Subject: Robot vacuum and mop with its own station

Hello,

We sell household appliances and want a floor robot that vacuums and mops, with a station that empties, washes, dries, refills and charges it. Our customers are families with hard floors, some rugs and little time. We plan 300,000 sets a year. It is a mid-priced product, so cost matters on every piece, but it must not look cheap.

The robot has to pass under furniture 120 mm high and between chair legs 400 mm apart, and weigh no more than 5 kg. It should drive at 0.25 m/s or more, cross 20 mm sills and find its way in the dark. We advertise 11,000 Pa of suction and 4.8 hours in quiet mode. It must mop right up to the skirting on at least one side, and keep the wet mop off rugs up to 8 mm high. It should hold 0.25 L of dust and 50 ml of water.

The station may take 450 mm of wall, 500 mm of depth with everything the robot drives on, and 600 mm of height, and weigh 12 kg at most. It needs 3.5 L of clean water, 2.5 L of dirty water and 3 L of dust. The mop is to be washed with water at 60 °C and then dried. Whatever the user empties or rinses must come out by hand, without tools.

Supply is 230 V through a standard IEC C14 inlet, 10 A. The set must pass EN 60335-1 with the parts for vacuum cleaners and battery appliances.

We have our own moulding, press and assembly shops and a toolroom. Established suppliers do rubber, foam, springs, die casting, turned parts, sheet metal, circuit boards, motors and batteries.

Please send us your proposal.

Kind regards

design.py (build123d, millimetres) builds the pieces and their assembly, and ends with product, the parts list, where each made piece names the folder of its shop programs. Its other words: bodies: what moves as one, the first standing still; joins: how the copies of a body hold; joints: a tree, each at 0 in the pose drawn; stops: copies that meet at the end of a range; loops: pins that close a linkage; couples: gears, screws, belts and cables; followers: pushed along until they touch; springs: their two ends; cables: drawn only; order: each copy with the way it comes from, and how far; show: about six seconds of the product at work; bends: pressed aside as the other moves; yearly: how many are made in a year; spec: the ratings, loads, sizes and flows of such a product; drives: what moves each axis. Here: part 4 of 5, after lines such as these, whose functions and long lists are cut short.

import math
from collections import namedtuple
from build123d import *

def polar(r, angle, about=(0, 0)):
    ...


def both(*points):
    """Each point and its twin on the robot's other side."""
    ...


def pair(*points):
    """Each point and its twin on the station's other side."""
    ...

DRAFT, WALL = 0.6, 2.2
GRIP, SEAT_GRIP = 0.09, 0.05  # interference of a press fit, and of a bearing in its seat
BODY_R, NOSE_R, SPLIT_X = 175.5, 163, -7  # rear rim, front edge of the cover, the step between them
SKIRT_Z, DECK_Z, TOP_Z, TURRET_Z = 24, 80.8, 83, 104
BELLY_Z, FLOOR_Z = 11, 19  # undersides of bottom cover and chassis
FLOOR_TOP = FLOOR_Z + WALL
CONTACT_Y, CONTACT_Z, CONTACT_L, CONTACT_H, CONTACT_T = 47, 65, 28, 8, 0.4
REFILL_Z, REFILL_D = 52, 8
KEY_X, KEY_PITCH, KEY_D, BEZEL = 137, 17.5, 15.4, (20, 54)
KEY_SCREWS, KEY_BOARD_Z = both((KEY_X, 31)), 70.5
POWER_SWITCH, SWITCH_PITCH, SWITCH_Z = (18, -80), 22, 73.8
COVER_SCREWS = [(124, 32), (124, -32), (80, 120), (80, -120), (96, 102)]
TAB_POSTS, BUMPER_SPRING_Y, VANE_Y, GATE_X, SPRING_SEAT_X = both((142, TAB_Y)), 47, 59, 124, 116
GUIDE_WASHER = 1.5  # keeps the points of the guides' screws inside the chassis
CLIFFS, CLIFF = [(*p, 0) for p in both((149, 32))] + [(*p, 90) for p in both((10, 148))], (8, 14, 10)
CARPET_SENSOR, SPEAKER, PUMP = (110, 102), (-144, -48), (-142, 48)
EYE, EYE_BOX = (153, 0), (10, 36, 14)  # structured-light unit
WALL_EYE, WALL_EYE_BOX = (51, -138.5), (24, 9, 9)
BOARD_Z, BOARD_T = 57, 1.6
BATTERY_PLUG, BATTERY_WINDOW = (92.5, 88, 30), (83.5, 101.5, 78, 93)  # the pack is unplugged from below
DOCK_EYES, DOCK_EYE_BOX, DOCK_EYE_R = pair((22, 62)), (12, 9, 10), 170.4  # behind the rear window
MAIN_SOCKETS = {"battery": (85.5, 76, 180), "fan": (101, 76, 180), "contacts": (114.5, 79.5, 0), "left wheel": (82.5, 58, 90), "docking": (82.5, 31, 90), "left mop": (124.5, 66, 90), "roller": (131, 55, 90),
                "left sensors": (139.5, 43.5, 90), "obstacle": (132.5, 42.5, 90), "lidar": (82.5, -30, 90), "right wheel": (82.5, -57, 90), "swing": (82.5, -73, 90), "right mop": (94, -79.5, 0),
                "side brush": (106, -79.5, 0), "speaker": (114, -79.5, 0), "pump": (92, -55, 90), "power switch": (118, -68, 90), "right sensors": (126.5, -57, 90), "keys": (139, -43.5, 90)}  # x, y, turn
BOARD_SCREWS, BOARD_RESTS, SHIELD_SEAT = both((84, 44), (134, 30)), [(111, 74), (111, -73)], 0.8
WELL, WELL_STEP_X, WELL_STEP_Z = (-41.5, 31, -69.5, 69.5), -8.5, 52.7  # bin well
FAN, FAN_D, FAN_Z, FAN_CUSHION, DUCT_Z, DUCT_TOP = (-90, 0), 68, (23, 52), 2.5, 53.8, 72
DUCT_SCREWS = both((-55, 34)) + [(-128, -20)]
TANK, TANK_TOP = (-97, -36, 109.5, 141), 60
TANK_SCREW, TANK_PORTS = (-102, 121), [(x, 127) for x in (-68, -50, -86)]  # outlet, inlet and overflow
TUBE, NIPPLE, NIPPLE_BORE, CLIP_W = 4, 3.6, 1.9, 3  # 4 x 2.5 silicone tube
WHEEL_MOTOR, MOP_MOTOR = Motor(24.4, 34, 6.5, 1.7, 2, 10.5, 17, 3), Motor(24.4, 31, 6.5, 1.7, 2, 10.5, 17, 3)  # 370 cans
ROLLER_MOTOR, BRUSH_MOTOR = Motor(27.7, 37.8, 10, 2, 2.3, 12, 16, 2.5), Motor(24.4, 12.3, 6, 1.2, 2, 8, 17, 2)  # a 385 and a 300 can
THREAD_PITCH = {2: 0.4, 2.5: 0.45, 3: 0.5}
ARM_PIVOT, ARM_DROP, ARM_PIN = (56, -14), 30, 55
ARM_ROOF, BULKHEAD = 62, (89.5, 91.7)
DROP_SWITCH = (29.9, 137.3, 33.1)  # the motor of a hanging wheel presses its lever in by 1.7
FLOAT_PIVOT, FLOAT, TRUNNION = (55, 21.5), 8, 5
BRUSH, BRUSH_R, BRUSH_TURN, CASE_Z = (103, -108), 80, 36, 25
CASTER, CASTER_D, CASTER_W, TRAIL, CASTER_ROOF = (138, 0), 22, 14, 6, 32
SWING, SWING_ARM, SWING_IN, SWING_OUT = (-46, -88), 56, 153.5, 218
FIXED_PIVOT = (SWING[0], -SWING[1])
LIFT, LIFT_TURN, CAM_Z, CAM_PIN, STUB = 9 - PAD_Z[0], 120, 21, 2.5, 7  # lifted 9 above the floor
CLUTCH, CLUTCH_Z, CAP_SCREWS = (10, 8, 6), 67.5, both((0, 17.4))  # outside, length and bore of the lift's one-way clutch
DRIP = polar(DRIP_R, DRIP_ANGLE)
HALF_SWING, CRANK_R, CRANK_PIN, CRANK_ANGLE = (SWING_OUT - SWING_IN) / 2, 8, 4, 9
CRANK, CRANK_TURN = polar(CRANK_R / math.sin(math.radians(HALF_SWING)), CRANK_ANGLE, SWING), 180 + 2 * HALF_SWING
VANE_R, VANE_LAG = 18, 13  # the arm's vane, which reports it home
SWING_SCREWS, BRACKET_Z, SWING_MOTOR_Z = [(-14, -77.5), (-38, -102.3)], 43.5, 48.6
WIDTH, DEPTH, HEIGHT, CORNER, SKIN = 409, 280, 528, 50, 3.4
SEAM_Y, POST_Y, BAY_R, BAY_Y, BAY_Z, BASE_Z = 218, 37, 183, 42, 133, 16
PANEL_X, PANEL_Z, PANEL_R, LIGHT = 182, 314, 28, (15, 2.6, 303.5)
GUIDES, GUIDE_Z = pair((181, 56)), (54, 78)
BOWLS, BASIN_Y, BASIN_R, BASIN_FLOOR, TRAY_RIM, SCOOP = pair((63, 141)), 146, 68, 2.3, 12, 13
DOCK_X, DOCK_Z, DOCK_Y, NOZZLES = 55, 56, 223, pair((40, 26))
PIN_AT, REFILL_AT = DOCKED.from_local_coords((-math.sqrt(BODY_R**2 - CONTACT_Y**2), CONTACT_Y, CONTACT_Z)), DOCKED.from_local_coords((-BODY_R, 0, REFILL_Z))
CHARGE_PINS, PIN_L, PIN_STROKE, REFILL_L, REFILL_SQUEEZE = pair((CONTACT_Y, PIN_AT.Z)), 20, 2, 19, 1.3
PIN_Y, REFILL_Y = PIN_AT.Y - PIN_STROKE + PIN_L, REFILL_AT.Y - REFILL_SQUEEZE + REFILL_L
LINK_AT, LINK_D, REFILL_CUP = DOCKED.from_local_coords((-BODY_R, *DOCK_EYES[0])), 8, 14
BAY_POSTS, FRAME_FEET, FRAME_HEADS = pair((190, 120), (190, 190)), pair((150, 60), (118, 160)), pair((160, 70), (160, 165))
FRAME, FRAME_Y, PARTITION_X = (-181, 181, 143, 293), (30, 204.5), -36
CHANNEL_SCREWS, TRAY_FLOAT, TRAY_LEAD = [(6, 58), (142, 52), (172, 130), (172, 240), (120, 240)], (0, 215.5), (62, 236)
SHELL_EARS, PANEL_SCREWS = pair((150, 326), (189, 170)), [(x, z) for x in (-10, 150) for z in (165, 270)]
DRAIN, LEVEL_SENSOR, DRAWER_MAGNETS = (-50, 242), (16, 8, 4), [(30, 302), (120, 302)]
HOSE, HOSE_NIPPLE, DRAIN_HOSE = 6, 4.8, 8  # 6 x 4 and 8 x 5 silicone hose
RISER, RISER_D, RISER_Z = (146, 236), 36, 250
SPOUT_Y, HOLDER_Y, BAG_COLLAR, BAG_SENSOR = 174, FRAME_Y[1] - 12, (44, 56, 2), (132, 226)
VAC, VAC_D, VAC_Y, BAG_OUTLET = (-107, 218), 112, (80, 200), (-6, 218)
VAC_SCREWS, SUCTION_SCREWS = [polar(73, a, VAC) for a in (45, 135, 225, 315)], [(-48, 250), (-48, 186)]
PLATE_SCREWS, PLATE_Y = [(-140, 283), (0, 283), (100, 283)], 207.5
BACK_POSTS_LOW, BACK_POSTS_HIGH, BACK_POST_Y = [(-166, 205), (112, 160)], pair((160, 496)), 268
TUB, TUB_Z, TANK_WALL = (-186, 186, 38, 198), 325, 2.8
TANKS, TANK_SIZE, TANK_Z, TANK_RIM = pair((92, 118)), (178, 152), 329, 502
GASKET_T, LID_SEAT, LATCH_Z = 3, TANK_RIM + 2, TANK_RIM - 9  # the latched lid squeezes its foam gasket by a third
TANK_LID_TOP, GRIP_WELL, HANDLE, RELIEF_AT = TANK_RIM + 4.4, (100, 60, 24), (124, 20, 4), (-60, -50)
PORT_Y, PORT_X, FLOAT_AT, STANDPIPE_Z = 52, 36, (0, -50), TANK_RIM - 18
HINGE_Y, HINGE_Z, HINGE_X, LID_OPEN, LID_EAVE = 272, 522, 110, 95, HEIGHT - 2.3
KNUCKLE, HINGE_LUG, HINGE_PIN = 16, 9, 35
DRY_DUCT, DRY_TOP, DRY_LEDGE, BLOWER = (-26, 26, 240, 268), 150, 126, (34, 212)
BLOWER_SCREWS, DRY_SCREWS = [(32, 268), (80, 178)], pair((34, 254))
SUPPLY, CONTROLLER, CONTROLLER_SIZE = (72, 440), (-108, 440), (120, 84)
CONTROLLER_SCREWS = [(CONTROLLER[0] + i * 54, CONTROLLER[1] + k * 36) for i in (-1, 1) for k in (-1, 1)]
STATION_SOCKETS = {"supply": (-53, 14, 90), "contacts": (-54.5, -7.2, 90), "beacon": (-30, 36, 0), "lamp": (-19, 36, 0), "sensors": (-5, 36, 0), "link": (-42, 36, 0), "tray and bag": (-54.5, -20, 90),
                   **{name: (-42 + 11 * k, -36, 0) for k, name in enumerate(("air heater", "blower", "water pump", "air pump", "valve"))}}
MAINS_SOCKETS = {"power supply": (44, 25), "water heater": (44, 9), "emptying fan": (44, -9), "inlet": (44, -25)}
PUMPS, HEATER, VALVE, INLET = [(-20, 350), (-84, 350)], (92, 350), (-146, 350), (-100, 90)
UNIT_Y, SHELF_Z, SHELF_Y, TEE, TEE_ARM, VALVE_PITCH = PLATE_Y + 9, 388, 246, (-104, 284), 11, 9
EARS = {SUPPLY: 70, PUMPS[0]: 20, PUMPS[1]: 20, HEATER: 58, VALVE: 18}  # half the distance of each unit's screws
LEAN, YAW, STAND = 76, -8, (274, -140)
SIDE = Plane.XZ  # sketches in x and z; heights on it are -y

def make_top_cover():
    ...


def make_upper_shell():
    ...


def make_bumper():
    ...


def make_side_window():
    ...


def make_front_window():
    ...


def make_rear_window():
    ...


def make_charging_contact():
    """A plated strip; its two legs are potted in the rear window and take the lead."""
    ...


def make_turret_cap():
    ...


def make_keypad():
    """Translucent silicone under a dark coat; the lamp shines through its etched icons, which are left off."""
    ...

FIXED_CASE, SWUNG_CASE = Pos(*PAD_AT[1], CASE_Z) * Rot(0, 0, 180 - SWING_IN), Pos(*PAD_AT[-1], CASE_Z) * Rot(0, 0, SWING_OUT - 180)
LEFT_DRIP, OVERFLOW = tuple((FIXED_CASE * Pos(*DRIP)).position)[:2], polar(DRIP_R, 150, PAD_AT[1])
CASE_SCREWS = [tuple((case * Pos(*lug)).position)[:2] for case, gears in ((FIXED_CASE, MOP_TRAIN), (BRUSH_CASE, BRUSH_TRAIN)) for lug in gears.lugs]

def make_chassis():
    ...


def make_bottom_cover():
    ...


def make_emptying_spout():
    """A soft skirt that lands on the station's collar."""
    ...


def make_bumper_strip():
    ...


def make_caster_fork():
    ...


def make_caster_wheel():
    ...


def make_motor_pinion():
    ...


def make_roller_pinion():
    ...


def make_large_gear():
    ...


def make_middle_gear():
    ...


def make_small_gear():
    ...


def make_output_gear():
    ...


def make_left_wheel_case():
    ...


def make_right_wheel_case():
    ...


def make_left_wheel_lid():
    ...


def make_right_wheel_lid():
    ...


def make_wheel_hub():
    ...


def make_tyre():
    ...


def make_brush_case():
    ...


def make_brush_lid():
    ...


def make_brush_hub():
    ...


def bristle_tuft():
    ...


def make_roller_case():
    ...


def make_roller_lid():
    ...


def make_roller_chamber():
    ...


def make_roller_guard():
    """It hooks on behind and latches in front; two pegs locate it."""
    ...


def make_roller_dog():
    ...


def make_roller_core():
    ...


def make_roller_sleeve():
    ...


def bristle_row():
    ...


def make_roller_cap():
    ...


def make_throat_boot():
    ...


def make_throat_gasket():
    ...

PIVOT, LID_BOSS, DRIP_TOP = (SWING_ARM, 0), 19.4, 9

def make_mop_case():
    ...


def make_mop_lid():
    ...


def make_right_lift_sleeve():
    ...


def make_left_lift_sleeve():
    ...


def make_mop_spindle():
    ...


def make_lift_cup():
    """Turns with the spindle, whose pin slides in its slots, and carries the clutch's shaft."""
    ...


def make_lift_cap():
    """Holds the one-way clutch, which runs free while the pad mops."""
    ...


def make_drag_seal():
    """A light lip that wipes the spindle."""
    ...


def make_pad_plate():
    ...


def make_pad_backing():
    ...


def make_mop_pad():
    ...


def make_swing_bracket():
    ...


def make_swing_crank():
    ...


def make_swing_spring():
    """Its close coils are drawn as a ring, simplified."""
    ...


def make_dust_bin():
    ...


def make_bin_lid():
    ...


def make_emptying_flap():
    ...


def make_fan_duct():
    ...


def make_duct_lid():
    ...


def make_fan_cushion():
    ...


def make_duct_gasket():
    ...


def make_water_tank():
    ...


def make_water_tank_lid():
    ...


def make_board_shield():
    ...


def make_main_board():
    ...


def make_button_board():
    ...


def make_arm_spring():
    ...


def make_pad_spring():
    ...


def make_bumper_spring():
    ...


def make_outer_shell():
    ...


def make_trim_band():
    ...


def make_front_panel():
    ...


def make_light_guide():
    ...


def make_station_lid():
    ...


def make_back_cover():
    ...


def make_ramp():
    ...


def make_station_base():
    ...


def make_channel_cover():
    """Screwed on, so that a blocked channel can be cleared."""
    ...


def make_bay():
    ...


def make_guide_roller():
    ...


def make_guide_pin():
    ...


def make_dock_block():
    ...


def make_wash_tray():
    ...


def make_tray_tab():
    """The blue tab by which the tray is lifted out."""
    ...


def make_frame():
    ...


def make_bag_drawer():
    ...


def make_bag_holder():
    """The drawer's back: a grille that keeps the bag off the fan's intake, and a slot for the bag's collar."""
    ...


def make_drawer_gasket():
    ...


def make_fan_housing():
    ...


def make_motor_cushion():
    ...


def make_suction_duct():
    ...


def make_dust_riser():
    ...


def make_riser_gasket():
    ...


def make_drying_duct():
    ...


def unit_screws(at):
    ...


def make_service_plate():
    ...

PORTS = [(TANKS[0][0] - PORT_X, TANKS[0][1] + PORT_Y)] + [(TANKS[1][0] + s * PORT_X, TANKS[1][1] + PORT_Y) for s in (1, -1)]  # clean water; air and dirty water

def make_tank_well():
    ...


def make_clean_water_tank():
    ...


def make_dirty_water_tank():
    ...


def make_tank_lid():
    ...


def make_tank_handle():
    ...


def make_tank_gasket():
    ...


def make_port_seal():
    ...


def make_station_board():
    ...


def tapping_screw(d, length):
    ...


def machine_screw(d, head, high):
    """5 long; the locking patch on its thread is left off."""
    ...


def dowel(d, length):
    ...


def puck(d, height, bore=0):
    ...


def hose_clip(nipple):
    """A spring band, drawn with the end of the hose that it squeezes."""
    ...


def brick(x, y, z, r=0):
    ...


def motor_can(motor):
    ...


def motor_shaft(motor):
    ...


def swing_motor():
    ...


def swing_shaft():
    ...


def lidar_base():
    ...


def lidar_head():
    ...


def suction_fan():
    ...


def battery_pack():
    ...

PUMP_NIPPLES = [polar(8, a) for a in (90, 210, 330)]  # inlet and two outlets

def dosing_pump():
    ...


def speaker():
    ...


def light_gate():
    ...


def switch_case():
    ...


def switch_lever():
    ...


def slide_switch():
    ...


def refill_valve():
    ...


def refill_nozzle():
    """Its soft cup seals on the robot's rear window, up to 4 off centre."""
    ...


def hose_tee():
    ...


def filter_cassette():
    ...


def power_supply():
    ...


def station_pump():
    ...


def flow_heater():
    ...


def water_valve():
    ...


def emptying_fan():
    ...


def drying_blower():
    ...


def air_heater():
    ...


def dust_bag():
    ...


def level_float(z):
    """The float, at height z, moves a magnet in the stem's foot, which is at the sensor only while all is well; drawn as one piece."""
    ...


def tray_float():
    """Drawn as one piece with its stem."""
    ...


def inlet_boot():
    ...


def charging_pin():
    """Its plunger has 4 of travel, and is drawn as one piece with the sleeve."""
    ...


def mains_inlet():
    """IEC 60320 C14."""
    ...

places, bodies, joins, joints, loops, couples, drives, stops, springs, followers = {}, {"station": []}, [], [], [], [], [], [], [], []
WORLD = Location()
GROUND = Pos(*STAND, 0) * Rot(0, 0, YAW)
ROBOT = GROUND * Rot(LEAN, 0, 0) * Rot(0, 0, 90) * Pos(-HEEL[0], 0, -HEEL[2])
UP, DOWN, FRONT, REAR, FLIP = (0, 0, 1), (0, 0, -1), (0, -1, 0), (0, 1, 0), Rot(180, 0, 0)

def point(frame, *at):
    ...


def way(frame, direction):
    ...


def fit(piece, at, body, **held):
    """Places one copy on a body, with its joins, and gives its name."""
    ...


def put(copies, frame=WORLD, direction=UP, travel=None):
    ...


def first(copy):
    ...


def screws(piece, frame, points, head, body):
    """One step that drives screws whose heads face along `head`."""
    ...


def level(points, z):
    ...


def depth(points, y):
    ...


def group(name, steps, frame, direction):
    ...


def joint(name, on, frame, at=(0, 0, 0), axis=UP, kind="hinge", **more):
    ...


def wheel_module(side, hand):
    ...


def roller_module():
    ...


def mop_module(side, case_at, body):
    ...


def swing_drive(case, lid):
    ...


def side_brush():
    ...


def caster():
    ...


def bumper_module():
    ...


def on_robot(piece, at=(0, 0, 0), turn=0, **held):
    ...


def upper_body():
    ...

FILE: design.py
def robot():
    long_screws = lambda points, z, head=UP: screws("Screw 2.9x9.5", ROBOT, level(points, z), head, "robot")
    joint("pad swing", "robot", ROBOT, (*SWING, CASE_Z), range=[SWING_IN - SWING_OUT, 0])
    sensors = [on_robot("Cliff sensor", (x, y, FLOOR_Z - 1), a, glue=CHASSIS) for x, y, a in CLIFFS] + [on_robot("Carpet sensor", (*CARPET_SENSOR, BELLY_Z + 3), glue=CHASSIS)]
    sensors += [on_robot("Speaker", (*SPEAKER, FLOOR_TOP), glue=CHASSIS), on_robot("Dosing pump", (*PUMP, FLOOR_TOP), glue=CHASSIS)]
    sensors += [on_robot("Bumper light gate", (*p, FLOOR_TOP), glue=CHASSIS) for p in both((GATE_X, VANE_Y))]
    home = CRANK_ANGLE - HALF_SWING - VANE_LAG
    sensors += [on_robot("Swing light gate", (*polar(VANE_R, home, SWING), FLOOR_TOP), home + 90, glue=CHASSIS)]
    sensors += [on_robot("Obstacle sensor", (*EYE, CASTER_ROOF + WALL), glue=CHASSIS), on_robot("Wall sensor", (*WALL_EYE, ARM_ROOF - 3 + WALL), glue=CHASSIS)]
    steps = [first(CHASSIS), put(sensors + [on_robot("Pivot pin", (*p, FLOOR_Z + 0.5), press=CHASSIS) for p in (SWING, FIXED_PIVOT)], ROBOT)]
    brush_drive, brush = side_brush()
    left_drive, left_pad, *_ = mop_module("left", FIXED_CASE, "robot")
    right_drive, right_pad, *swung = mop_module("right", SWUNG_CASE, "pad swing")
    steps += brush_drive + left_drive + right_drive + [screws("Screw 2.2x9.5", ROBOT, level(CASE_SCREWS, FLOOR_TOP), DOWN, "robot")]
    steps += swing_drive(*swung) + [put([on_robot(p, glue=CHASSIS) for p in ("Throat boot", "Emptying spout")], ROBOT, DOWN)]
    steps += roller_module() + wheel_module("left", 1) + wheel_module("right", -1) + caster()
    steps += [put(on_robot("Battery"), ROBOT, DOWN), put(on_robot("Bottom cover"), ROBOT, DOWN), long_screws(COVER_SCREWS, FLOOR_Z - WALL, DOWN)]
    fan, duct = on_robot("Suction fan"), on_robot("Fan duct")
    steps += [put(on_robot("Fan cushion", (*FAN, FLOOR_TOP), glue=CHASSIS, press=fan), ROBOT), put(fan, ROBOT), put(on_robot("Fan cushion", (*FAN, DUCT_Z - FAN_CUSHION), press=fan), ROBOT)]
    steps += [put(duct, ROBOT), long_screws(DUCT_SCREWS, DUCT_Z + 2), put(on_robot("Duct lid", weld=duct), ROBOT)]
    steps += [put([fit("Duct gasket", ROBOT * Plane.YZ.offset(WELL[0] - 3).location, "robot", glue=duct), on_robot("Throat gasket", (0, 0, WELL_STEP_Z), glue=CHASSIS)], ROBOT)]
    tank = on_robot("Water tank")
    lid = on_robot("Water tank lid", weld=tank)
    steps += group("water tank", [first(tank), put(lid, ROBOT), put([on_robot("Tube clip", (*p, TANK_TOP + 2), clamp=lid) for p in TANK_PORTS], ROBOT)], ROBOT, UP) + [long_screws([TANK_SCREW], TANK_TOP + 1.6)] + bumper_module()
    steps += [put(on_robot("Main board", (0, 0, BOARD_Z)), ROBOT), put(on_robot("Board shield"), ROBOT), screws("Screw 2.2x6.5", ROBOT, level(BOARD_SCREWS, BOARD_Z + BOARD_T + SHIELD_SEAT), UP, "robot")]
    return steps + upper_body() + brush + left_pad + right_pad


def on_station(piece, at=WORLD, body="station", **held):
    return fit(piece, at, body, **held)


def rearward(at, y):
    return Plane((at[0], y, at[1]), x_dir=(-1, 0, 0), z_dir=REAR).location


def frontward(at, y):
    return Plane((at[0], y, at[1]), x_dir=(1, 0, 0), z_dir=FRONT).location


def clips(unit, tips, along):
    """One step that clips hoses on a unit's nipples, which point along `along`."""
    ears = UP if along[2] == 0 else REAR
    return put([on_station("Hose clip", Plane(p, x_dir=ears, z_dir=along).location * Pos(0, 0, -CLIP_W - 1), clamp=unit) for p in tips], WORLD, along, 8)


def tips(at, spread, height, length):
    """The ends of the nipples under a unit on the service plate, from left to right."""
    return [(at[0] + x, UNIT_Y + height, at[1] - length) for x in spread]


WATER_TIPS, AIR_TIPS = (tips(at, (-6, 6), 13.5, 31) for at in PUMPS)
HEATER_TIPS, VALVE_TIPS = tips(HEATER, (-40, 40), 13, 23), tips(VALVE, (-VALVE_PITCH, 0, VALVE_PITCH), 11, 25)
TEE_TIPS = [(TEE[0] + x * TEE_ARM, PLATE_Y + TEE_ARM, TEE[1] + z * TEE_ARM) for x, z in ((-1, 0), (1, 0), (0, -1))]


def station():
    long_screws = lambda points, head, body="station": screws("Screw 2.9x9.5", WORLD, points, head, body)
    base, bay, frame, shell, well = (on_station(p) for p in ("Station base", "Bay", "Frame", "Outer shell", "Tank well"))
    dock, duct, fan = on_station("Dock block", weld=bay), on_station("Drying duct"), on_station("Emptying fan")
    core = [first(frame), put(on_station("Motor cushion", rearward(VAC, VAC_Y[1] - 1), glue=frame, press=fan), WORLD, FRONT), put(fan, WORLD, FRONT), put(on_station("Motor cushion", rearward(VAC, VAC_Y[0] - 2.1), press=fan), WORLD, FRONT)]
    core += [put(on_station("Fan housing"), WORLD, FRONT), long_screws(depth(VAC_SCREWS, FRAME_Y[1] - 14.4), FRONT), put(on_station("Riser gasket", rearward((RISER[0], RISER_Z), FRAME_Y[1]), glue=frame), WORLD, REAR)]
    catches = [on_station("Drawer magnet", rearward(p, FRAME_Y[0]), glue=frame) for p in DRAWER_MAGNETS]
    core += [put(catches, WORLD, FRONT), put([on_station("Suction duct", glue=frame), on_station("Dust riser", press=base)], WORLD, REAR)]  # the duct lies on a bead of sealant
    core += [put(on_station("Bag sensor", rearward(BAG_SENSOR, HOLDER_Y + 5), glue=frame), WORLD, FRONT), put(on_station("Motor filter", frontward(BAG_OUTLET, FRAME_Y[1] - 2.5), press=frame), WORLD, FRONT)]
    core += [long_screws(depth(SUCTION_SCREWS, FRAME_Y[1] + WALL), REAR), put(on_station("Status lamp", Pos(0, FRAME_Y[0] - 2, LIGHT[2] - 8), glue=frame), WORLD, FRONT)]
    walls = [first(bay), *group("dock", [first(dock), put(on_station("Docking beacon", rearward((0, 48), DOCK_Y + 2.2), glue=dock), WORLD, REAR)], WORLD, DOWN)]
    nozzle, link = on_station("Refill nozzle", frontward((0, REFILL_AT.Z), REFILL_Y), glue=bay), on_station("Link sensor", rearward((LINK_AT.X, LINK_AT.Z), BAY_Y + BAY_R - 3), glue=bay)
    walls += [put([on_station("Charging pin", frontward(p, PIN_Y), glue=bay) for p in CHARGE_PINS] + [nozzle, link], WORLD, REAR)]
    walls += [clips(dock, depth(NOZZLES, DOCK_Y + 12), REAR), clips(nozzle, [(-REFILL_CUP, REFILL_Y - 3, REFILL_AT.Z)], (-1, 0, 0))]
    for name, at in zip(("right guide", "left guide"), GUIDES):
        joint(name, "station", WORLD, (*at, GUIDE_Z[0]))
        walls += [put(on_station("Guide roller", Pos(*at, GUIDE_Z[0]), name), WORLD, DOWN), put(on_station("Guide pin", Pos(*at, GUIDE_Z[0] - 0.2), press=bay), WORLD, DOWN)]
    walls += group("core", core, WORLD, UP) + [long_screws(level(FRAME_FEET, BAY_Z), DOWN)]
    foot = [first(base), put([on_station("Channel cover"), on_station("Level sensor", Pos(TRAY_FLOAT[0], DOCK_Y + 7.5, BASE_Z - 3 - LEVEL_SENSOR[2]), glue=base)], WORLD, DOWN), long_screws(level(CHANNEL_SCREWS, 3.2), DOWN)]
    foot += [put(on_station("Tray float", Pos(*TRAY_FLOAT, BASIN_FLOOR), glue=base)), *group("dryer", [first(duct), put(on_station("Air heater"))], WORLD, UP), long_screws(level(DRY_SCREWS, BASE_Z + WALL), UP)]
    foot += group("bay", walls, WORLD, UP) + [long_screws(level(BAY_POSTS, BASE_Z - 3), DOWN), put(on_station("Drying blower"), WORLD, REAR), long_screws(depth(BLOWER_SCREWS, DRY_DUCT[2] + 2.5), REAR)]
    foot += group("shell", [first(shell), put(on_station("Trim band", weld=shell))], WORLD, FRONT) + [long_screws(depth(SHELL_EARS, FRAME_Y[0] + 2.5), REAR)]
    units = [on_station(p, rearward(at, UNIT_Y)) for p, at in (("Power supply", SUPPLY), ("Water pump", PUMPS[0]), ("Air pump", PUMPS[1]), ("Water heater", HEATER), ("Changeover valve", VALVE), ("Station board", CONTROLLER))]
    plate = on_station("Service plate")
    tee = on_station("Hose tee", rearward(TEE, PLATE_Y), glue=plate)
    electrics = [first(plate), put(units + [tee], WORLD, REAR), long_screws(depth([p for at in EARS for p in unit_screws(at)], UNIT_Y + 2) + depth(CONTROLLER_SCREWS, UNIT_Y + BOARD_T), REAR)]
    electrics += [clips(unit, ends, DOWN) for unit, ends in zip(units[1:], (WATER_TIPS, AIR_TIPS, HEATER_TIPS, VALVE_TIPS))]
    electrics += [clips(tee, [tip], along) for tip, along in zip(TEE_TIPS, ((-1, 0, 0), (1, 0, 0), DOWN))]
    sensors = [on_station("Level sensor", Pos(x + FLOAT_AT[0], y + FLOAT_AT[1], TUB_Z - TANK_WALL - LEVEL_SENSOR[2]), glue=well) for x, y in TANKS]
    foot += group("well", [first(well), put(sensors, WORLD, DOWN), clips(well, level(PORTS[:2], TUB_Z - 12), DOWN)], WORLD, UP) + [long_screws(level(FRAME_HEADS, FRAME[3] + 9 + WALL), UP)]
    foot += group("electrics", electrics, WORLD, REAR) + [long_screws(depth(PLATE_SCREWS, PLATE_Y), REAR)]
    inlet = on_station("Mains inlet", rearward(INLET, DEPTH))
    back = [first(on_station("Back cover")), put(inlet, WORLD, REAR), long_screws(depth([(INLET[0] + s * 20, INLET[1]) for s in (1, -1)], DEPTH + 3), REAR)]
    back += [put(on_station("Inlet boot", rearward(INLET, DEPTH), glue=inlet), WORLD, FRONT)]
    foot += group("back", back, WORLD, REAR) + [long_screws(depth(BACK_POSTS_LOW + BACK_POSTS_HIGH, BACK_POST_Y + 2.4), REAR)]
    foot += [put([on_station("Port seal", Pos(*p, TANK_Z - 2), glue=well) for p in PORTS])]
    for piece, gauge, at in zip(("Clean water tank", "Dirty water tank"), ("Low-level float", "High-level float"), TANKS):
        tank = on_station(piece, Pos(*at, 0), rests=well)  # tanks, tray and bag lift out by hand, and have no joint for it
        lid = on_station("Tank lid", Pos(*at, 0), snap=tank)
        inside = [on_station(gauge, Pos(at[0] + FLOAT_AT[0], at[1] + FLOAT_AT[1], TANK_Z + TANK_WALL), glue=tank)]
        inside += [on_station("Intake filter", Pos(*PORTS[0], TANK_Z + TANK_WALL), glue=tank)] if at == TANKS[0] else []
        inside += [on_station("Splash filter", Pos(*PORTS[1], STANDPIPE_Z), glue=tank)] if at == TANKS[1] else []
        top = [on_station("Tank handle", Pos(*at, 0), weld=lid)] + ([on_station("Relief valve", Pos(at[0] + RELIEF_AT[0], at[1] + RELIEF_AT[1], LID_SEAT - 3), glue=lid)] if at == TANKS[1] else [])
        lid_steps = [first(lid), put(on_station("Tank gasket", Pos(*at, LID_SEAT - GASKET_T), glue=lid), WORLD, DOWN), put(top)]
        foot += group(piece.lower(), [first(tank), put(inside), *group(piece.lower() + " lid", lid_steps, WORLD, UP)], WORLD, UP)
    joint("lid", "station", WORLD, (0, HINGE_Y, HINGE_Z), (-1, 0, 0), range=[0, LID_OPEN], holds_by="hand")
    foot += [put(on_station("Station lid", body="lid"))] + [put(on_station("Hinge pin", Pos(s * HINGE_X - HINGE_PIN / 2, HINGE_Y, HINGE_Z) * Rot(0, 90, 0), press=well), WORLD, (s, 0, 0), HINGE_PIN + 4) for s in (1, -1)]
    panel, drawer = on_station("Front panel", body="drawer"), on_station("Bag drawer", body="drawer")
    keepers = [on_station("Drawer magnet", frontward(p, FRAME_Y[0]), "drawer", glue=drawer) for p in DRAWER_MAGNETS]
    joint("drawer", "station", WORLD, (70, FRAME_Y[0], FRAME[2]), FRONT, "slide", range=[0, 170], comes_out=True, holds_by=[keepers[0], catches[0]])
    front = [first(panel), put(on_station("Light guide", body="drawer", weld=panel), WORLD, REAR), put(drawer, WORLD, REAR), long_screws(depth(PANEL_SCREWS, FRAME_Y[0] - 2), REAR, "drawer")]
    front += [put(keepers, WORLD, REAR), put(on_station("Drawer gasket", SIDE.location * Pos(0, 0, -FRAME_Y[0]), "drawer", glue=drawer), WORLD, REAR), put(on_station("Bag holder", body="drawer", weld=drawer), WORLD, REAR)]
    front += [put(on_station("Dust bag", body="drawer", rests=drawer))]
    tray = on_station("Wash tray", rests=base)
    foot += group("drawer", front, WORLD, FRONT) + [{"group": "tray", "steps": [first(tray), put(on_station("Tray tab", weld=tray))]}, {"put": ["@tray"], "path": [[0, 0, 28.3], [0, -260, 0]]}]
    return [first(on_station("Ramp", press=base))] + group("tower", foot, WORLD, UP)  # the pegs hook into the base by their form, and its weight keeps them there


order = station()
CHASSIS = on_robot("Chassis")
TIP = (0, SKIRT_Z / 2 / math.tan(math.radians(LEAN / 2)), SKIRT_Z / 2)
joint("robot", "station", GROUND, TIP, FRONT, "turn-slide", about=way(GROUND, (1, 0, 0)), range={"slide": [0, 900], "turn": [-LEAN, 0]}, after={"robot.slide": 500}, loose=True)
joints.insert(0, joints.pop())
order += group("robot", robot(), WORLD, FRONT)
stops += [{"joint": "lid", "at": 0, "between": ["Station lid-1", "Tank well-1"]}, {"joint": "lid", "at": LID_OPEN, "between": ["Station lid-1", "Tank well-1"]},
          {"joint": "roller float", "at": 0, "between": ["Roller chamber-1", "Bottom cover-1"]}, {"joint": "roller float", "at": FLOAT, "between": ["Roller chamber-1", CHASSIS]}]


def lead(d, finish, frame, body, *points):
    """A cable through points (x, y, z); a fourth entry names the body that carries the point, if it is another."""
    spots = [Vector(*p[:3]) for p in points]
    runs = [(b - a).normalized() for a, b in zip(spots, spots[1:])]
    ways = [(a + b).normalized() for a, b in zip(runs[:1] + runs, runs + runs[-1:])]
    return {"d": d, "finish": finish, "through": [[p[3] if p[3:] else body, point(frame, *p[:3]), way(frame, w)] for p, w in zip(points, ways)]}


def twin(d, frame, body, *points, ends=((), ())):
    """A red and a black lead side by side, d wide in all; they part at their terminals, or run on to `ends`."""
    spots, side, offsets = [Vector(*p[:3]) for p in points], Vector(1, 0.2, 0), []
    for before, after in zip(spots[:1] + spots, spots[1:] + spots[-1:]):
        along = (after - before).normalized()
        side = (side - along * side.dot(along)).normalized()
        offsets.append(side * (d / 4 + (0.9 if len(offsets) in (0, len(spots) - 1) else 0.05)))
    return [lead(d / 2, colour + " rubber", frame, body, *[(*(spot + o * s), *p[3:]) for spot, o, p in zip(spots, offsets, points)], *end) for s, colour, end in zip((1, -1), ("red", "black"), ends)]

def harness(socket, d, *points, **more):
    x, y, _ = MAIN_SOCKETS[socket]
    return twin(d, ROBOT, "robot", (x, y, BOARD_Z + BOARD_T), (x, y, BOARD_Z + 7), *points, **more)


def side_entry(socket, d, *points):
    x, y, _ = MAIN_SOCKETS[socket]
    return twin(d, ROBOT, "robot", *[(x, y + reach, BOARD_Z + BOARD_T + 4.5) for reach in (-2, 16)], *points)


def loom(socket, d, *points, **more):
    u, v = (MAINS_SOCKETS | STATION_SOCKETS)[socket][:2]
    return twin(d, WORLD, "station", *[(CONTROLLER[0] - u, UNIT_Y + y, CONTROLLER[1] + v) for y in (BOARD_T, 14)], *points, **more)


def tube(*points):
    return lead(TUBE, "white rubber", ROBOT, "robot", *points)


def hose(*points, d=HOSE):
    return lead(d, "white rubber", WORLD, "station", *points)


def robot_cables():
    fore_aft = lambda y, z: [(x, y, z) for x in (60, 10, -34)]
    gate = polar(VANE_R + 5.5, CRANK_ANGLE - HALF_SWING - VANE_LAG, SWING)
    runs = [side_entry("battery", 3.6, (87, 100, 58), (90, 104, 46), (92, 101, 34), (BATTERY_PLUG[0], 94, BATTERY_PLUG[2]), BATTERY_PLUG),
            side_entry("fan", 3.2, (98, 99, 67), (90, 96, 72), (80, 84, 74), *fore_aft(76, 74.5), (-48, 67, 73), (-52, 54, 69), (-68, 45, 60), (-80, 41, 46), (-84, 33.5, 40)),
            harness("contacts", 3, (107, 81, 72), (88, 80, 72), *fore_aft(82, 75), (-72, 88, 75), (-104, 84, 72), (-144, 68, 65),
                    ends=([(-157, 50, 67), (-164, 45.8, 68.6)], [(-156, 34, 71), (-156, -20, 72), (-158, -39, 70), (-164, -45.8, 68.6)])),
            harness("docking", 2.8, (79, 39, 71), (72, 62, 70), (60, 73, 70), *fore_aft(75, 69)[1:], (-47, 68, 68), (-51, 54, 64), (-70, 36, 64), (-104, 32, 62), (-132, 24, 62),
                    ends=([(-150, 22, 62), (DOCK_EYE_BOX[2] - DOCK_EYE_R, *DOCK_EYES[0])], [(-142, 8, 62), (-146, -16, 62), (DOCK_EYE_BOX[2] - DOCK_EYE_R, *DOCK_EYES[1])])),
            harness("left mop", 2.8, (117, 71, 72), (92, 86, 72), *fore_aft(86, 71), (-50, 80, 75), (-60, 72, 75.5), (-64, 69, 71)),
            harness("right mop", 2.8, (87, -80, 71), *fore_aft(-75.5, 71), (-45, -79, 73), (-51, -90, 76), (-57, -103, 76, "pad swing"), (-60, -109, 70.8, "pad swing")),
            harness("swing", 2.4, (76, -78, 70), *fore_aft(-82, 67)[:2], (-12, -84, 72), (CRANK[0] + 5.5, CRANK[1], SWING_MOTOR_Z + 25.2)),
            harness("swing", 2, (76, -80, 67), *fore_aft(-85.5, 62)[:2], (-12, -86, 60), (-19.5, -90, 55), (-19.5, -99, 44), (-20, -101, 31), (*gate, FLOOR_TOP + 4)),
            harness("speaker", 2, (107, -79, 72), (84, -77, 74), *fore_aft(-75, 62), (-49, -68, 66), (-54, -54, 68), (-72, -33, 70), (-112, -32, 70), (-136, -42, 58), (*SPEAKER, 36), (*SPEAKER, FLOOR_TOP + 5)),
            harness("pump", 2, (87, -60, 71), (72, -70, 66), *fore_aft(-75, 58), (-47, -70, 61), (-53, -55, 64), (-72, -31.5, 66), (-112, -30, 66), (-138, -16, 57), (-148, 8, 47), (-149, 24, 44), (-146, 35.6, 42)),
            harness("roller", 2.4, (125, 52, 71), (100, 45, 72.5), (74, 43, 74), (58, 39, 71), (51.7, 37.5, 62.5, "roller float")),
            harness("side brush", 2, (106, -85, 70), (106, -95, 67), (103, -98, 57), (99, -89.2, 51.5)),
            # the leads to the upper shell lie in loops, so that it can be stood up beside the chassis to plug them in
            harness("lidar", 2, (81, -37, 70), (72, -54, 66), (56, -62, 60), (42, -48, 57), (39, -10, 57), (42, 18, 57), (54, 24, 57), (60, 8, 58), (54, -20, 61), (56, -38, 68), (63, -37, 72), (66, -27.9, 72)),
            harness("keys", 2, (140, -50, 70), (132, -61, 68), (123, -76, 69), (118, -98, 62), (122, -96, 48), (124, -76, 47), (138, -58, 48), (148, -42, 56), (146, -26, 64), (142, -20, 65), (KEY_X + 3, -18, KEY_BOARD_Z)),
            harness("obstacle", 2, (137, 43, 72), (147, 40, 70), (152, 30, 60), (153, 15, 54), (153, 12, CASTER_ROOF + WALL + EYE_BOX[2])),
            harness("power switch", 2, (112, -73, 73), (100, -96, 74), (90, -106, 66), (88, -96, 62), (76, -84, 73), (34, -82, 71), (22, -81, 70), (*POWER_SWITCH, SWITCH_Z - 0.6)),
            harness("left sensors", 2, (136, 52, 71), (122, 76, 73), (116, 94, 60), (*CARPET_SENSOR, 40), (*CARPET_SENSOR, BELLY_Z + 16)),
            harness("right sensors", 2, (121, -68, 72), (102, -98, 70), (80, -122, 68), (71, -137, 66), (63, WALL_EYE[1], 66))]
    for side, s, x in (("left", 1, 139.5), ("right", -1, 126.5)):
        sensors, aft = side + " sensors", [(x - 6, s * 62, 72), (114, s * 84, 72)]
        runs += [harness(side + " wheel", 2.8, (82, s * 66, 72), (83, s * 100, 74), (74, s * 120, 72), (68, s * 127, 66), (68.5, s * 129, 59), (70, s * 136, 55), (69, s * 140.5, 50, side + " wheel arm")),
                 harness(sensors, 2, (x + 4, s * 50, 70), (149, s * 44, 66), (150, s * 36, 52), (149, s * 32, 38), (149, s * 32, FLOOR_Z + 9)),
                 harness(sensors, 2, (x + 4, s * 58, 69), (142, s * 61, 60), (132, s * 63, 44), (GATE_X, s * 63, 37), (GATE_X, s * 63, FLOOR_TOP + 10)),
                 harness(sensors, 2, *aft, (88, s * 110, 73), (78, s * 130, 73), (64, s * 140, 73.5), (40, s * 141, 73.5), (22, s * 147, 60), (10, s * 148, 38), (10, s * 148, FLOOR_Z + 9)),
                 harness(sensors, 2, *aft, (88, s * 108, 70), (76, s * 128, 70.5), (60, s * 135.5, 73), (34, s * 137, 72), *[(DROP_SWITCH[0] - 3.4, s * DROP_SWITCH[1], z) for z in (58, 46, DROP_SWITCH[2] + 5.3)])]
    inlet, far, near = [(PUMP[0] + x, PUMP[1] + y) for x, y in PUMP_NIPPLES]
    nipple, neck, drip, right_drip = FLOOR_TOP + 35, TANK_TOP + 6.5, CASE_Z + DRIP_TOP, tuple((SWUNG_CASE * Pos(*DRIP)).position)[:2]
    return sum(runs, []) + [tube((13.4 - BODY_R, 0, REFILL_Z), (-152, 1, 53), (-132, 12, 68), (-120, 44, 72), (-114, 76, 66), (-92, 100, 68), (-64, 115, 75), (-52, 124, 73.5), (*TANK_PORTS[1], neck)),
                   tube((*TANK_PORTS[0], neck), (-70, 125, 73), (-85, 113, 74), (-122, 80, 75), (-138, 62, 69), (*inlet, nipple)),
                   tube(*[(*TANK_PORTS[0], z) for z in (TANK_TOP - 5, FLOOR_TOP + 3)]),
                   tube((*TANK_PORTS[2], neck), (-89, 125, 73), (-104, 111, 71), (-119, 91, 54), (*OVERFLOW, 32), (*OVERFLOW, FLOOR_Z)),
                   tube((*near, nipple), (-133, 46, 63), (-126, 58, 63), (-117, 80, 58), (-104, 94, 48), (*LEFT_DRIP, drip + 4), (*LEFT_DRIP, drip)),
                   tube((*far, nipple), (-149, 41, 65), (-145, 20, 69), (-137, -14, 67), (-127, -42, 56), (*right_drip, drip + 10, "pad swing"), (*right_drip, drip, "pad swing"))]


def station_cables():
    forward = lambda x: [(x, 226, 314), (x, 206, 312)]  # through a window of the service plate
    down = lambda x, y=SHELF_Y + 6: [(x, y - 3, SHELF_Z + 10), (x, y, SHELF_Z - 2)]  # round the splash shelf
    boot = (INLET[0], DEPTH - 28)
    runs = [loom("inlet", 6, (-153, 247, 410), (-152, 256, 388), (-150, 258, 290), (-142, 258, 170), (-138, 256, 80), (-130, 254, 54), (-112, 252, 48), (*boot, 62), (*boot, 82), (INLET[0], DEPTH - 18, INLET[1])),  # with a drip loop
            loom("power supply", 5, (-136, 249, 467), (-80, 250, 470), (-24, 236, 470), (7.5, 232, 470)),
            loom("water heater", 5, (-138, 254, 440), (-50, 266, 412), (30, 260, 394), (54, 252, 380), (60, 236, 375), (60, 230, 365)),
            loom("emptying fan", 4, (-158, 244, 424), *down(-163), (-176, 242, 300), (-171, 222, 258), (-168, 207, 252), (-165, 199, 248.5), (-156.6, 196.5, 244)),
            loom("supply", 4, (-44, 241, 452), (-16, 235, 447), (7.5, 232, 445)),
            loom("water pump", 2.8, (-84, 244, 403), (-44, 251, 396), (-24, 252, 385), (PUMPS[0][0], 244, 383.5), (PUMPS[0][0], 236, 381)),
            loom("air pump", 2.8, (-98, 242, 404), *down(-94), (-88, 244, 383.5), (PUMPS[1][0], 236, 381)),
            loom("valve", 2.8, (-112, 242, 404), *down(-122), (-138, 240, 378), (VALVE[0], 228, 368)),
            loom("blower", 2.8, (-77, 243, 404), *down(-72, 257), (-50, 264, 330), (8, 264, 274), (20, 256, 255.8)),
            loom("air heater", 3.2, (-66, 243, 404), *down(-62, 256), (-52, 258, 320), (-46, 256, 170), (-38, 254, 147), (-26, 254, 144.5)),
            loom("contacts", 3.2, (-50, 246, 426), *down(-46, 257), (-44, 250, 330), (-42, 238, 150),
                 ends=([(-20, 232.5, 118), (26, 232.5, 113), (46, 240, 106), (CONTACT_Y, PIN_Y, PIN_AT.Z)], [(-45, 242, 108), (-CONTACT_Y, PIN_Y, PIN_AT.Z)])),  # plus meets the robot's left contact
            loom("beacon", 2.8, (-72, 246, 466), *down(-56, 262), (-56, 246, 200), (-54, 243, 70), (-50, 238, 52), (-42, DOCK_Y + 5, 48)),
            loom("link", 2.4, (-62, 246, 466), *down(-38, 258), (-36, 248, 300), (-35, 233, 170), (-24, 232.5, 126), (8, 233, 104), (LINK_AT.X - 4, 235, LINK_AT.Z + 3), (LINK_AT.X, BAY_Y + BAY_R + 7, LINK_AT.Z)),
            loom("tray and bag", 2, (-48, 244, 416), *down(-32, 262), (40, 266, 310), (96, 262, 270), (112, 240, 238), (126, 214, 228), (BAG_SENSOR[0], HOLDER_Y + 17, BAG_SENSOR[1])),
            loom("tray and bag", 2, (-46, 242, 414), *down(-28, 266), (50, 270, 300), (94, 266, 240), (94, 256, 150), (*TRAY_LEAD, 34), (*TRAY_LEAD, 14), (54, 234, 8), (20, 231, 9), (TRAY_FLOAT[0] + LEVEL_SENSOR[0] / 2, DOCK_Y + 7.5, 11)),
            loom("lamp", 2, (-82, 244, 464), *down(-67), (-58, 244, 334), *forward(-45), (-30, 150, 311), (-6, 60, 310), (-2, 40, 306), (0, FRAME_Y[0], 303)),
            loom("sensors", 2, (-96, 246, 466), *down(-14, 256), (50, 256, 372), (72, 238, 374), (74, 230, 365))]
    for (x, y), window_x, shelf_x in zip(TANKS, (66, -118), (-102, -110)):
        under = TUB_Z - TANK_WALL - LEVEL_SENSOR[2] / 2
        runs.append(loom("sensors", 2, (-104, 246, 464), *down(shelf_x, 256), ((window_x + shelf_x) / 2, 256, 326), (window_x, 244, 316), *forward(window_x), (x, 130, 312), (x, 84, under - 1), (x, y + FLOAT_AT[1] + 4, under)))
    earth = [(INLET[0] + 4, DEPTH - 18, INLET[1] - 4), (INLET[0] + 1, boot[1] + 3, 80), (INLET[0], boot[1] + 4, 64), (-112, 258, 53), (-128, 261, 58), (-135, 263, 82), (-134, 264, 170)]
    runs.append([lead(2.4, "green rubber", WORLD, "station", *earth, (-110, 266, 270), (-30, 268, 345), *end) for end in ([(-6, 262, 390), (-4, 242, 414), (7.5, 236, 420)], [(30, 256, 376), (44, 240, 376), (48, 232, 365)])])
    runs.append([lead(2, "green rubber", WORLD, "station", *earth, (-150, 246, 226), (-165, 224, 244), (-168, 207, 246), (-166.5, 199, 245), (-158.8, 196, 239))])
    port = lambda k: [(*PORTS[k], TUB_Z - 12), (PORTS[k][0], PORT_Y + 122, 304), (PORTS[k][0], 188, 302), (PORTS[k][0], 206, 306)]
    below = lambda tip: [tip, (*tip[:2], tip[2] - 8)]
    jets = [[(x, DOCK_Y + 22, z + 2), (x, DOCK_Y + 12, z)] for x, z in NOZZLES]
    return sum(runs, []) + [hose(*port(0), (48, 224, 304), (10, 232, 298), (-10, 230, 303), *below(WATER_TIPS[1])[::-1]),
                   hose(*below(WATER_TIPS[0]), (-22, 236, 298), (-4, 246, 292), (40, 240, 302), *below(HEATER_TIPS[0])[::-1]),
                   hose(*below(HEATER_TIPS[1]), (110, 250, 292), (0, 254, 282), (-120, 248, 290), (-143, 234, 304), *below(VALVE_TIPS[1])[::-1]),
                   hose(*below(VALVE_TIPS[2]), (-135, 224, 296), (-126, 218, 285), TEE_TIPS[0]),
                   hose(*below(TEE_TIPS[2]), (-102, 232, 248), (-84, 234, 170), (-64, 240, 84), (-44, 256, 50), (-40, 254, 34), *jets[1]),
                   hose(TEE_TIPS[1], (-82, 219, 283), (-70, 233, 258), (-64, 234, 160), (-56, 234, 74), (-36, 233, 63), (0, 232.5, 62), (34, 233, 61), (44, 246, 54), (42, 254, 38), *jets[0]),
                   hose(*below(VALVE_TIPS[0]), (-150, 234, 290), (-134, 236, 230), (-84, 233, 120), (-58, 228, 88), *[(x, REFILL_Y - 3, REFILL_AT.Z) for x in (-28, -REFILL_CUP)]),
                   hose(*port(1), (-62, 222, 302), (-73, 230, 303), *below(AIR_TIPS[1])[::-1]),
                   hose(*below(AIR_TIPS[0]), (-88, 240, 270), (-82, 246, 156), (-66, 250, 90), (-60, 238, 54), (DRAIN[0], 233, 30), (DRAIN[0], 233, 13)),  # the air pump blows its wet air into the sump
                   hose(*port(2), (-127, 230, 299), (-118, 246, 262), (-84, 256, 170), (-62, 260, 104), (-56, 254, 56), (*DRAIN, 24), (*DRAIN, 4), d=DRAIN_HOSE)]


# Supply rails and what hangs on them
# Robot, 14.4 V 8 A from the battery, which its own board and fuse protect:
#   wheels and mops (limited to 0.85 A), swing (0.33 A) and roller (3 A): one DRV8870 bridge each; encoders and the swing's home gate to the STM32
#   side brush and dosing pump: low-side MOSFETs; suction fan: its own driver, with speed and tacho lines
#   the STM32 reads the currents of roller and side brush, and stops them at a jam
#   motor cut-off: one high-side MOSFET feeds all these drivers and the fan, a second the lidar's 5 V; both conduct only while the
#   wheel-drop switches' normally closed contacts, in series, are closed and a watchdog with its own clock gets the STM32's pulse
#   charger: 24 V from the rear contacts, through a 3 A fuse and a BQ24650 that holds 16.8 V and 2 A with the robot on, off or flat
# Robot, 5 V 2 A and 3.3 V 2 A from two converters, which the power switch enables; without them every bridge sleeps:
#   5 V: lidar, obstacle sensor, speaker amplifier; 3.3 V: both processors, keys, cliff, wall, carpet, bumper, wheel-drop and rear docking sensors
# Station, 230 V 10 A from the inlet, through the board's fuse: power supply, and through a 16 A relay each the water heater and the emptying fan; all three are earthed
# Station, 24 V 4.5 A from the power supply: pumps, valve, blower and air heater by low-side MOSFETs, charging pins by a high-side one once it has sensed the robot
# Station, 5 V and 3.3 V from its board: beacon, lamp, the infrared link to the robot, the tank, tray and bag sensors and the heater's thermistor
cables = robot_cables() + station_cables()

GREY, GRAPHITE, DARK, BLACK, GLOSS, INNER = "#45474b plastic", "#393b3e plastic", "#26272a plastic", "#18181a plastic", "#060607 plastic", "#c4c6c8 plastic"


def made(name, material, finish, **more):
    return {name: {"folder": name.lower().replace(" ", "_"), "material": material, "finish": finish, **more}}


def unit(name, sold_as, finish, grams, **more):
    return {name: {"bought": sold_as, "finish": finish, "grams": grams, **more}}


def motor_threads(motor):
    return [{"male": False, "d": motor.thread, "pitch": THREAD_PITCH[motor.thread], "from": [x, 0, 0], "to": [x, 0, -3.5]} for x, _ in pair((motor.pitch / 2, 0))]


def copies(name, piece):
    return [place * piece for place in places[name]]


if __name__ == "__main__":
    assembly = Compound(children=[
        *copies("Outer shell", make_outer_shell()),  # Outer shell
        *copies("Trim band", make_trim_band()),  # Trim band
        *copies("Front panel", make_front_panel()),  # Front panel
        *copies("Light guide", make_light_guide()),  # Light guide
        *copies("Station lid", make_station_lid()),  # Station lid
        *copies("Back cover", make_back_cover()),  # Back cover
        *copies("Ramp", make_ramp()),  # Ramp
        *copies("Station base", make_station_base()),  # Station base
        *copies("Channel cover", make_channel_cover()),  # Channel cover
        *copies("Bay", make_bay()),  # Bay
        *copies("Guide roller", make_guide_roller()),  # Guide roller
        *copies("Guide pin", make_guide_pin()),  # Guide pin
        *copies("Dock block", make_dock_block()),  # Dock block
        *copies("Wash tray", make_wash_tray()),  # Wash tray
        *copies("Tray tab", make_tray_tab()),  # Tray tab
        *copies("Frame", make_frame()),  # Frame
        *copies("Bag drawer", make_bag_drawer()),  # Bag drawer
        *copies("Bag holder", make_bag_holder()),  # Bag holder
        *copies("Drawer gasket", make_drawer_gasket()),  # Drawer gasket
        *copies("Fan housing", make_fan_housing()),  # Fan housing
        *copies("Motor cushion", make_motor_cushion()),  # Motor cushion
        *copies("Suction duct", make_suction_duct()),  # Suction duct
        *copies("Dust riser", make_dust_riser()),  # Dust riser
        *copies("Riser gasket", make_riser_gasket()),  # Riser gasket
        *copies("Drying duct", make_drying_duct()),  # Drying duct
        *copies("Service plate", make_service_plate()),  # Service plate
        *copies("Tank well", make_tank_well()),  # Tank well
        *copies("Clean water tank", make_clean_water_tank()),  # Clean water tank
        *copies("Dirty water tank", make_dirty_water_tank()),  # Dirty water tank
        *copies("Tank lid", make_tank_lid()),  # Tank lid
        *copies("Tank handle", make_tank_handle()),  # Tank handle
        *copies("Tank gasket", make_tank_gasket()),  # Tank gasket
        *copies("Port seal", make_port_seal()),  # Port seal
        *copies("Station board", make_station_board()),  # Station board
        *copies("Top cover", make_top_cover()),  # Top cover
        *copies("Upper shell", make_upper_shell()),  # Upper shell
        *copies("Bumper", make_bumper()),  # Bumper
        *copies("Bumper strip", make_bumper_strip()),  # Bumper strip
        *copies("Side window", make_side_window()),  # Side window
        *copies("Front window", make_front_window()),  # Front window
        *copies("Rear window", make_rear_window()),  # Rear window
        *copies("Charging contact", make_charging_contact()),  # Charging contact
        *copies("Turret cap", make_turret_cap()),  # Turret cap
        *copies("Keypad", make_keypad()),  # Keypad
        *copies("Chassis", make_chassis()),  # Chassis
        *copies("Bottom cover", make_bottom_cover()),  # Bottom cover
        *copies("Caster fork", make_caster_fork()),  # Caster fork
        *copies("Caster wheel", make_caster_wheel()),  # Caster wheel
        *copies("Motor pinion", make_motor_pinion()),  # Motor pinion
        *copies("Roller pinion", make_roller_pinion()),  # Roller pinion
        *copies("Large gear", make_large_gear()),  # Large gear
        *copies("Middle gear", make_middle_gear()),  # Middle gear
        *copies("Small gear", make_small_gear()),  # Small gear
        *copies("Output gear", make_output_gear()),  # Output gear
        *copies("Left wheel case", make_left_wheel_case()),  # Left wheel case
        *copies("Right wheel case", make_right_wheel_case()),  # Right wheel case
        *copies("Left wheel lid", make_left_wheel_lid()),  # Left wheel lid
        *copies("Right wheel lid", make_right_wheel_lid()),  # Right wheel lid
        *copies("Wheel hub", make_wheel_hub()),  # Wheel hub
        *copies("Tyre", make_tyre()),  # Tyre
        *copies("Arm spring", make_arm_spring()),  # Arm spring
        *copies("Brush case", make_brush_case()),  # Brush case
        *copies("Brush lid", make_brush_lid()),  # Brush lid
        *copies("Brush hub", make_brush_hub()),  # Brush hub
        *copies("Roller case", make_roller_case()),  # Roller case
        *copies("Roller lid", make_roller_lid()),  # Roller lid
        *copies("Roller chamber", make_roller_chamber()),  # Roller chamber
        *copies("Roller guard", make_roller_guard()),  # Roller guard
        *copies("Roller core", make_roller_core()),  # Roller core
        *copies("Roller dog", make_roller_dog()),  # Roller dog
        *copies("Roller sleeve", make_roller_sleeve()),  # Roller sleeve
        *copies("Roller cap", make_roller_cap()),  # Roller cap
        *copies("Throat boot", make_throat_boot()),  # Throat boot
        *copies("Throat gasket", make_throat_gasket()),  # Throat gasket
        *copies("Emptying spout", make_emptying_spout()),  # Emptying spout
        *copies("Duct gasket", make_duct_gasket()),  # Duct gasket
        *copies("Mop case", make_mop_case()),  # Mop case
        *copies("Mop lid", make_mop_lid()),  # Mop lid
        *copies("Right lift sleeve", make_right_lift_sleeve()),  # Right lift sleeve
        *copies("Left lift sleeve", make_left_lift_sleeve()),  # Left lift sleeve
        *copies("Mop spindle", make_mop_spindle()),  # Mop spindle
        *copies("Lift cup", make_lift_cup()),  # Lift cup
        *copies("Lift cap", make_lift_cap()),  # Lift cap
        *copies("Drag seal", make_drag_seal()),  # Drag seal
        *copies("Pad spring", make_pad_spring()),  # Pad spring
        *copies("Pad plate", make_pad_plate()),  # Pad plate
        *copies("Pad backing", make_pad_backing()),  # Pad backing
        *copies("Mop pad", make_mop_pad()),  # Mop pad
        *copies("Swing bracket", make_swing_bracket()),  # Swing bracket
        *copies("Swing crank", make_swing_crank()),  # Swing crank
        *copies("Swing spring", make_swing_spring()),  # Swing spring
        *copies("Bumper spring", make_bumper_spring()),  # Bumper spring
        *copies("Dust bin", make_dust_bin()),  # Dust bin
        *copies("Bin lid", make_bin_lid()),  # Bin lid
        *copies("Emptying flap", make_emptying_flap()),  # Emptying flap
        *copies("Fan duct", make_fan_duct()),  # Fan duct
        *copies("Duct lid", make_duct_lid()),  # Duct lid
        *copies("Fan cushion", make_fan_cushion()),  # Fan cushion
        *copies("Water tank", make_water_tank()),  # Water tank
        *copies("Water tank lid", make_water_tank_lid()),  # Water tank lid
        *copies("Board shield", make_board_shield()),  # Board shield
        *copies("Main board", make_main_board()),  # Main board
        *copies("Button board", make_button_board()),  # Button board
        *copies("Screw 2.9x9.5", tapping_screw(2.9, 9.5)),  # Screw 2.9x9.5
        *copies("Screw 2.2x6.5", tapping_screw(2.2, 6.5)),  # Screw 2.2x6.5
        *copies("Screw 2.2x9.5", tapping_screw(2.2, 9.5)),  # Screw 2.2x9.5
        *copies("Screw 2.2x19", tapping_screw(2.2, 19)),  # Screw 2.2x19
        *copies("Screw M3x5", machine_screw(3, 5.6, 2.4)),  # Screw M3x5
        *copies("Screw M2.5x5", machine_screw(2.5, 5, 2.1)),  # Screw M2.5x5
        *copies("Screw M2x5", machine_screw(2, 4, 1.6)),  # Screw M2x5
        *copies("Gear pin", dowel(2, 14)),  # Gear pin
        *copies("Arm pin", dowel(4, ARM_PIN)),  # Arm pin
        *copies("Pivot pin", dowel(4, 14)),  # Pivot pin
        *copies("Caster stem", dowel(4, 20)),  # Caster stem
        *copies("Caster retainer", puck(9.5, 0.4, 4 - GRIP)),  # Caster retainer
        *copies("Axle pin", dowel(3, 20)),  # Axle pin
        *copies("Hinge pin", dowel(3, HINGE_PIN)),  # Hinge pin
        *copies("Roller pin", dowel(3, 16)),  # Roller pin
        *copies("Cam pin", dowel(CAM_PIN, 20)),  # Cam pin
        *copies("Clutch shaft", dowel(CLUTCH[2], 14)),  # Clutch shaft
        *copies("One-way clutch", puck(*CLUTCH[:2], CLUTCH[2] + 0.04)),  # One-way clutch
        *copies("Cover magnet", puck(6, 2)),  # Cover magnet
        *copies("Drawer magnet", puck(12, 3)),  # Drawer magnet
        *copies("Pad magnet", puck(4, 2)),  # Pad magnet
        *copies("Bearing 688 outer ring", puck(16, 5, 10.7)),  # Bearing 688 outer ring
        *copies("Bearing 688 inner ring", puck(10.6, 5, 8)),  # Bearing 688 inner ring
        *copies("Bearing 6803 outer ring", puck(26, 5, 20)),  # Bearing 6803 outer ring
        *copies("Bearing 6803 inner ring", puck(19.9, 5, 17)),  # Bearing 6803 inner ring
        *copies("Bearing 683 outer ring", puck(7, 3, 4.4)),  # Bearing 683 outer ring
        *copies("Bearing 683 inner ring", puck(4.3, 3, 3)),  # Bearing 683 inner ring
        *copies("Wheel motor", motor_can(WHEEL_MOTOR)),  # Wheel motor
        *copies("Wheel motor shaft", motor_shaft(WHEEL_MOTOR)),  # Wheel motor shaft
        *copies("Mop motor", motor_can(MOP_MOTOR)),  # Mop motor
        *copies("Mop motor shaft", motor_shaft(MOP_MOTOR)),  # Mop motor shaft
        *copies("Roller motor", motor_can(ROLLER_MOTOR)),  # Roller motor
        *copies("Roller motor shaft", motor_shaft(ROLLER_MOTOR)),  # Roller motor shaft
        *copies("Brush motor", motor_can(BRUSH_MOTOR)),  # Brush motor
        *copies("Brush motor shaft", motor_shaft(BRUSH_MOTOR)),  # Brush motor shaft
        *copies("Swing motor", swing_motor()),  # Swing motor
        *copies("Swing motor shaft", swing_shaft()),  # Swing motor shaft
        *copies("Lidar base", lidar_base()),  # Lidar base
        *copies("Lidar head", lidar_head()),  # Lidar head
        *copies("Suction fan", suction_fan()),  # Suction fan
        *copies("Battery", battery_pack()),  # Battery
        *copies("Dosing pump", dosing_pump()),  # Dosing pump
        *copies("Speaker", speaker()),  # Speaker
        *copies("Cliff sensor", brick(*CLIFF)),  # Cliff sensor
        *copies("Carpet sensor", puck(12, 13)),  # Carpet sensor
        *copies("Obstacle sensor", brick(*EYE_BOX, 1)),  # Obstacle sensor
        *copies("Wall sensor", brick(*WALL_EYE_BOX, 1)),  # Wall sensor
        *copies("Bumper light gate", light_gate()),  # Bumper light gate
        *copies("Swing light gate", light_gate()),  # Swing light gate
        *copies("Docking sensor", brick(*DOCK_EYE_BOX)),  # Docking sensor
        *copies("Wheel drop switch", switch_case()),  # Wheel drop switch
        *copies("Wheel drop switch lever", switch_lever()),  # Wheel drop switch lever
        *copies("Power switch", slide_switch()),  # Power switch
        *copies("Refill valve", refill_valve()),  # Refill valve
        *copies("Filter", filter_cassette()),  # Filter
        *copies("Tube clip", hose_clip(NIPPLE)),  # Tube clip
        *copies("Guide washer", puck(10, GUIDE_WASHER, 2.4)),  # Guide washer
        *copies("Keeper washer", puck(14, 1, 3.2)),  # Keeper washer
        *copies("Bristle tuft", bristle_tuft()),  # Bristle tuft
        *copies("Bristle row", bristle_row()),  # Bristle row
        *copies("Emptying fan", emptying_fan()),  # Emptying fan
        *copies("Drying blower", drying_blower()),  # Drying blower
        *copies("Air heater", air_heater()),  # Air heater
        *copies("Power supply", power_supply()),  # Power supply
        *copies("Water pump", station_pump()),  # Water pump
        *copies("Air pump", station_pump()),  # Air pump
        *copies("Water heater", flow_heater()),  # Water heater
        *copies("Changeover valve", water_valve()),  # Changeover valve
        *copies("Mains inlet", mains_inlet()),  # Mains inlet
        *copies("Charging pin", charging_pin()),  # Charging pin
        *copies("Refill nozzle", refill_nozzle()),  # Refill nozzle
        *copies("Docking beacon", brick(98, 8, 2.8)),  # Docking beacon
        *copies("Status lamp", brick(24, 4, 12)),  # Status lamp
        *copies("Level sensor", brick(*LEVEL_SENSOR)),  # Level sensor
        *copies("Low-level float", level_float(12)),  # Low-level float
        *copies("High-level float", level_float(124)),  # High-level float
        *copies("Intake filter", puck(12, 30, 6)),  # Intake filter
        *copies("Splash filter", puck(16, 2)),  # Splash filter
        *copies("Relief valve", puck(8, 7)),  # Relief valve
        *copies("Tray float", tray_float()),  # Tray float
        *copies("Link sensor", puck(LINK_D, 10)),  # Link sensor
        *copies("Bag sensor", puck(6, 12)),  # Bag sensor
        *copies("Motor filter", puck(50.6, 5)),  # Motor filter
        *copies("Hose clip", hose_clip(HOSE_NIPPLE)),  # Hose clip
        *copies("Hose tee", hose_tee()),  # Hose tee
        *copies("Inlet boot", inlet_boot()),  # Inlet boot
        *copies("Dust bag", dust_bag()),  # Dust bag
    ])

product = {
    "name": "Robot vacuum and mop with wash station",
    "yearly": 300000,
    "pieces": {
        **made("Outer shell", "ABS V0", GREY),
        **made("Trim band", "ABS", "#7c7e85 paint"),
        **made("Front panel", "ABS", GREY),
        **made("Light guide", "PC", "white plastic"),
        **made("Station lid", "ABS", GREY),
        **made("Back cover", "ABS V0", DARK),
        **made("Ramp", "ABS", DARK),
        **made("Station base", "ABS", DARK),
        **made("Channel cover", "ABS", BLACK),
        **made("Bay", "ABS", BLACK),
        **made("Guide roller", "acetal (POM)", GREY),
        **made("Guide pin", "stainless steel 304", "stainless steel"),
        **made("Dock block", "ABS", BLACK),
        **made("Wash tray", "PP", BLACK),
        **made("Tray tab", "PP", "#1663e0 plastic"),
        **made("Frame", "PC-ABS V0", INNER),
        **made("Bag drawer", "ABS", INNER),
        **made("Bag holder", "ABS", INNER),
        **made("Drawer gasket", "foam", "black rubber"),  # all foam is closed-cell EPDM sponge
        **made("Fan housing", "PC-ABS V0", BLACK),
        **made("Motor cushion", "foam", "black rubber"),
        **made("Suction duct", "ABS", BLACK),
        **made("Dust riser", "PP", "white plastic"),
        **made("Riser gasket", "foam", "black rubber"),
        **made("Drying duct", "PC-ABS V0", BLACK),
        **made("Service plate", "PC-ABS V0", INNER),
        **made("Tank well", "ABS", DARK),
        **made("Clean water tank", "SAN", "#9db4dc plastic"),
        **made("Dirty water tank", "SAN", "#7d848e plastic"),
        **made("Tank lid", "ABS", GREY),
        **made("Tank handle", "ABS", GREY),
        **made("Tank gasket", "foam", "black rubber"),
        **made("Port seal", "foam", "black rubber"),

        **made("Station board", "FR4", "green"),
        **made("Top cover", "ABS", GRAPHITE),
        **made("Upper shell", "ABS", "#303235 plastic"),
        **made("Bumper", "ABS", "#303235 plastic"),
        **made("Bumper strip", "ABS", GREY),
        **made("Side window", "PC", GLOSS),
        **made("Front window", "PC", GLOSS),
        **made("Rear window", "PC", GLOSS),
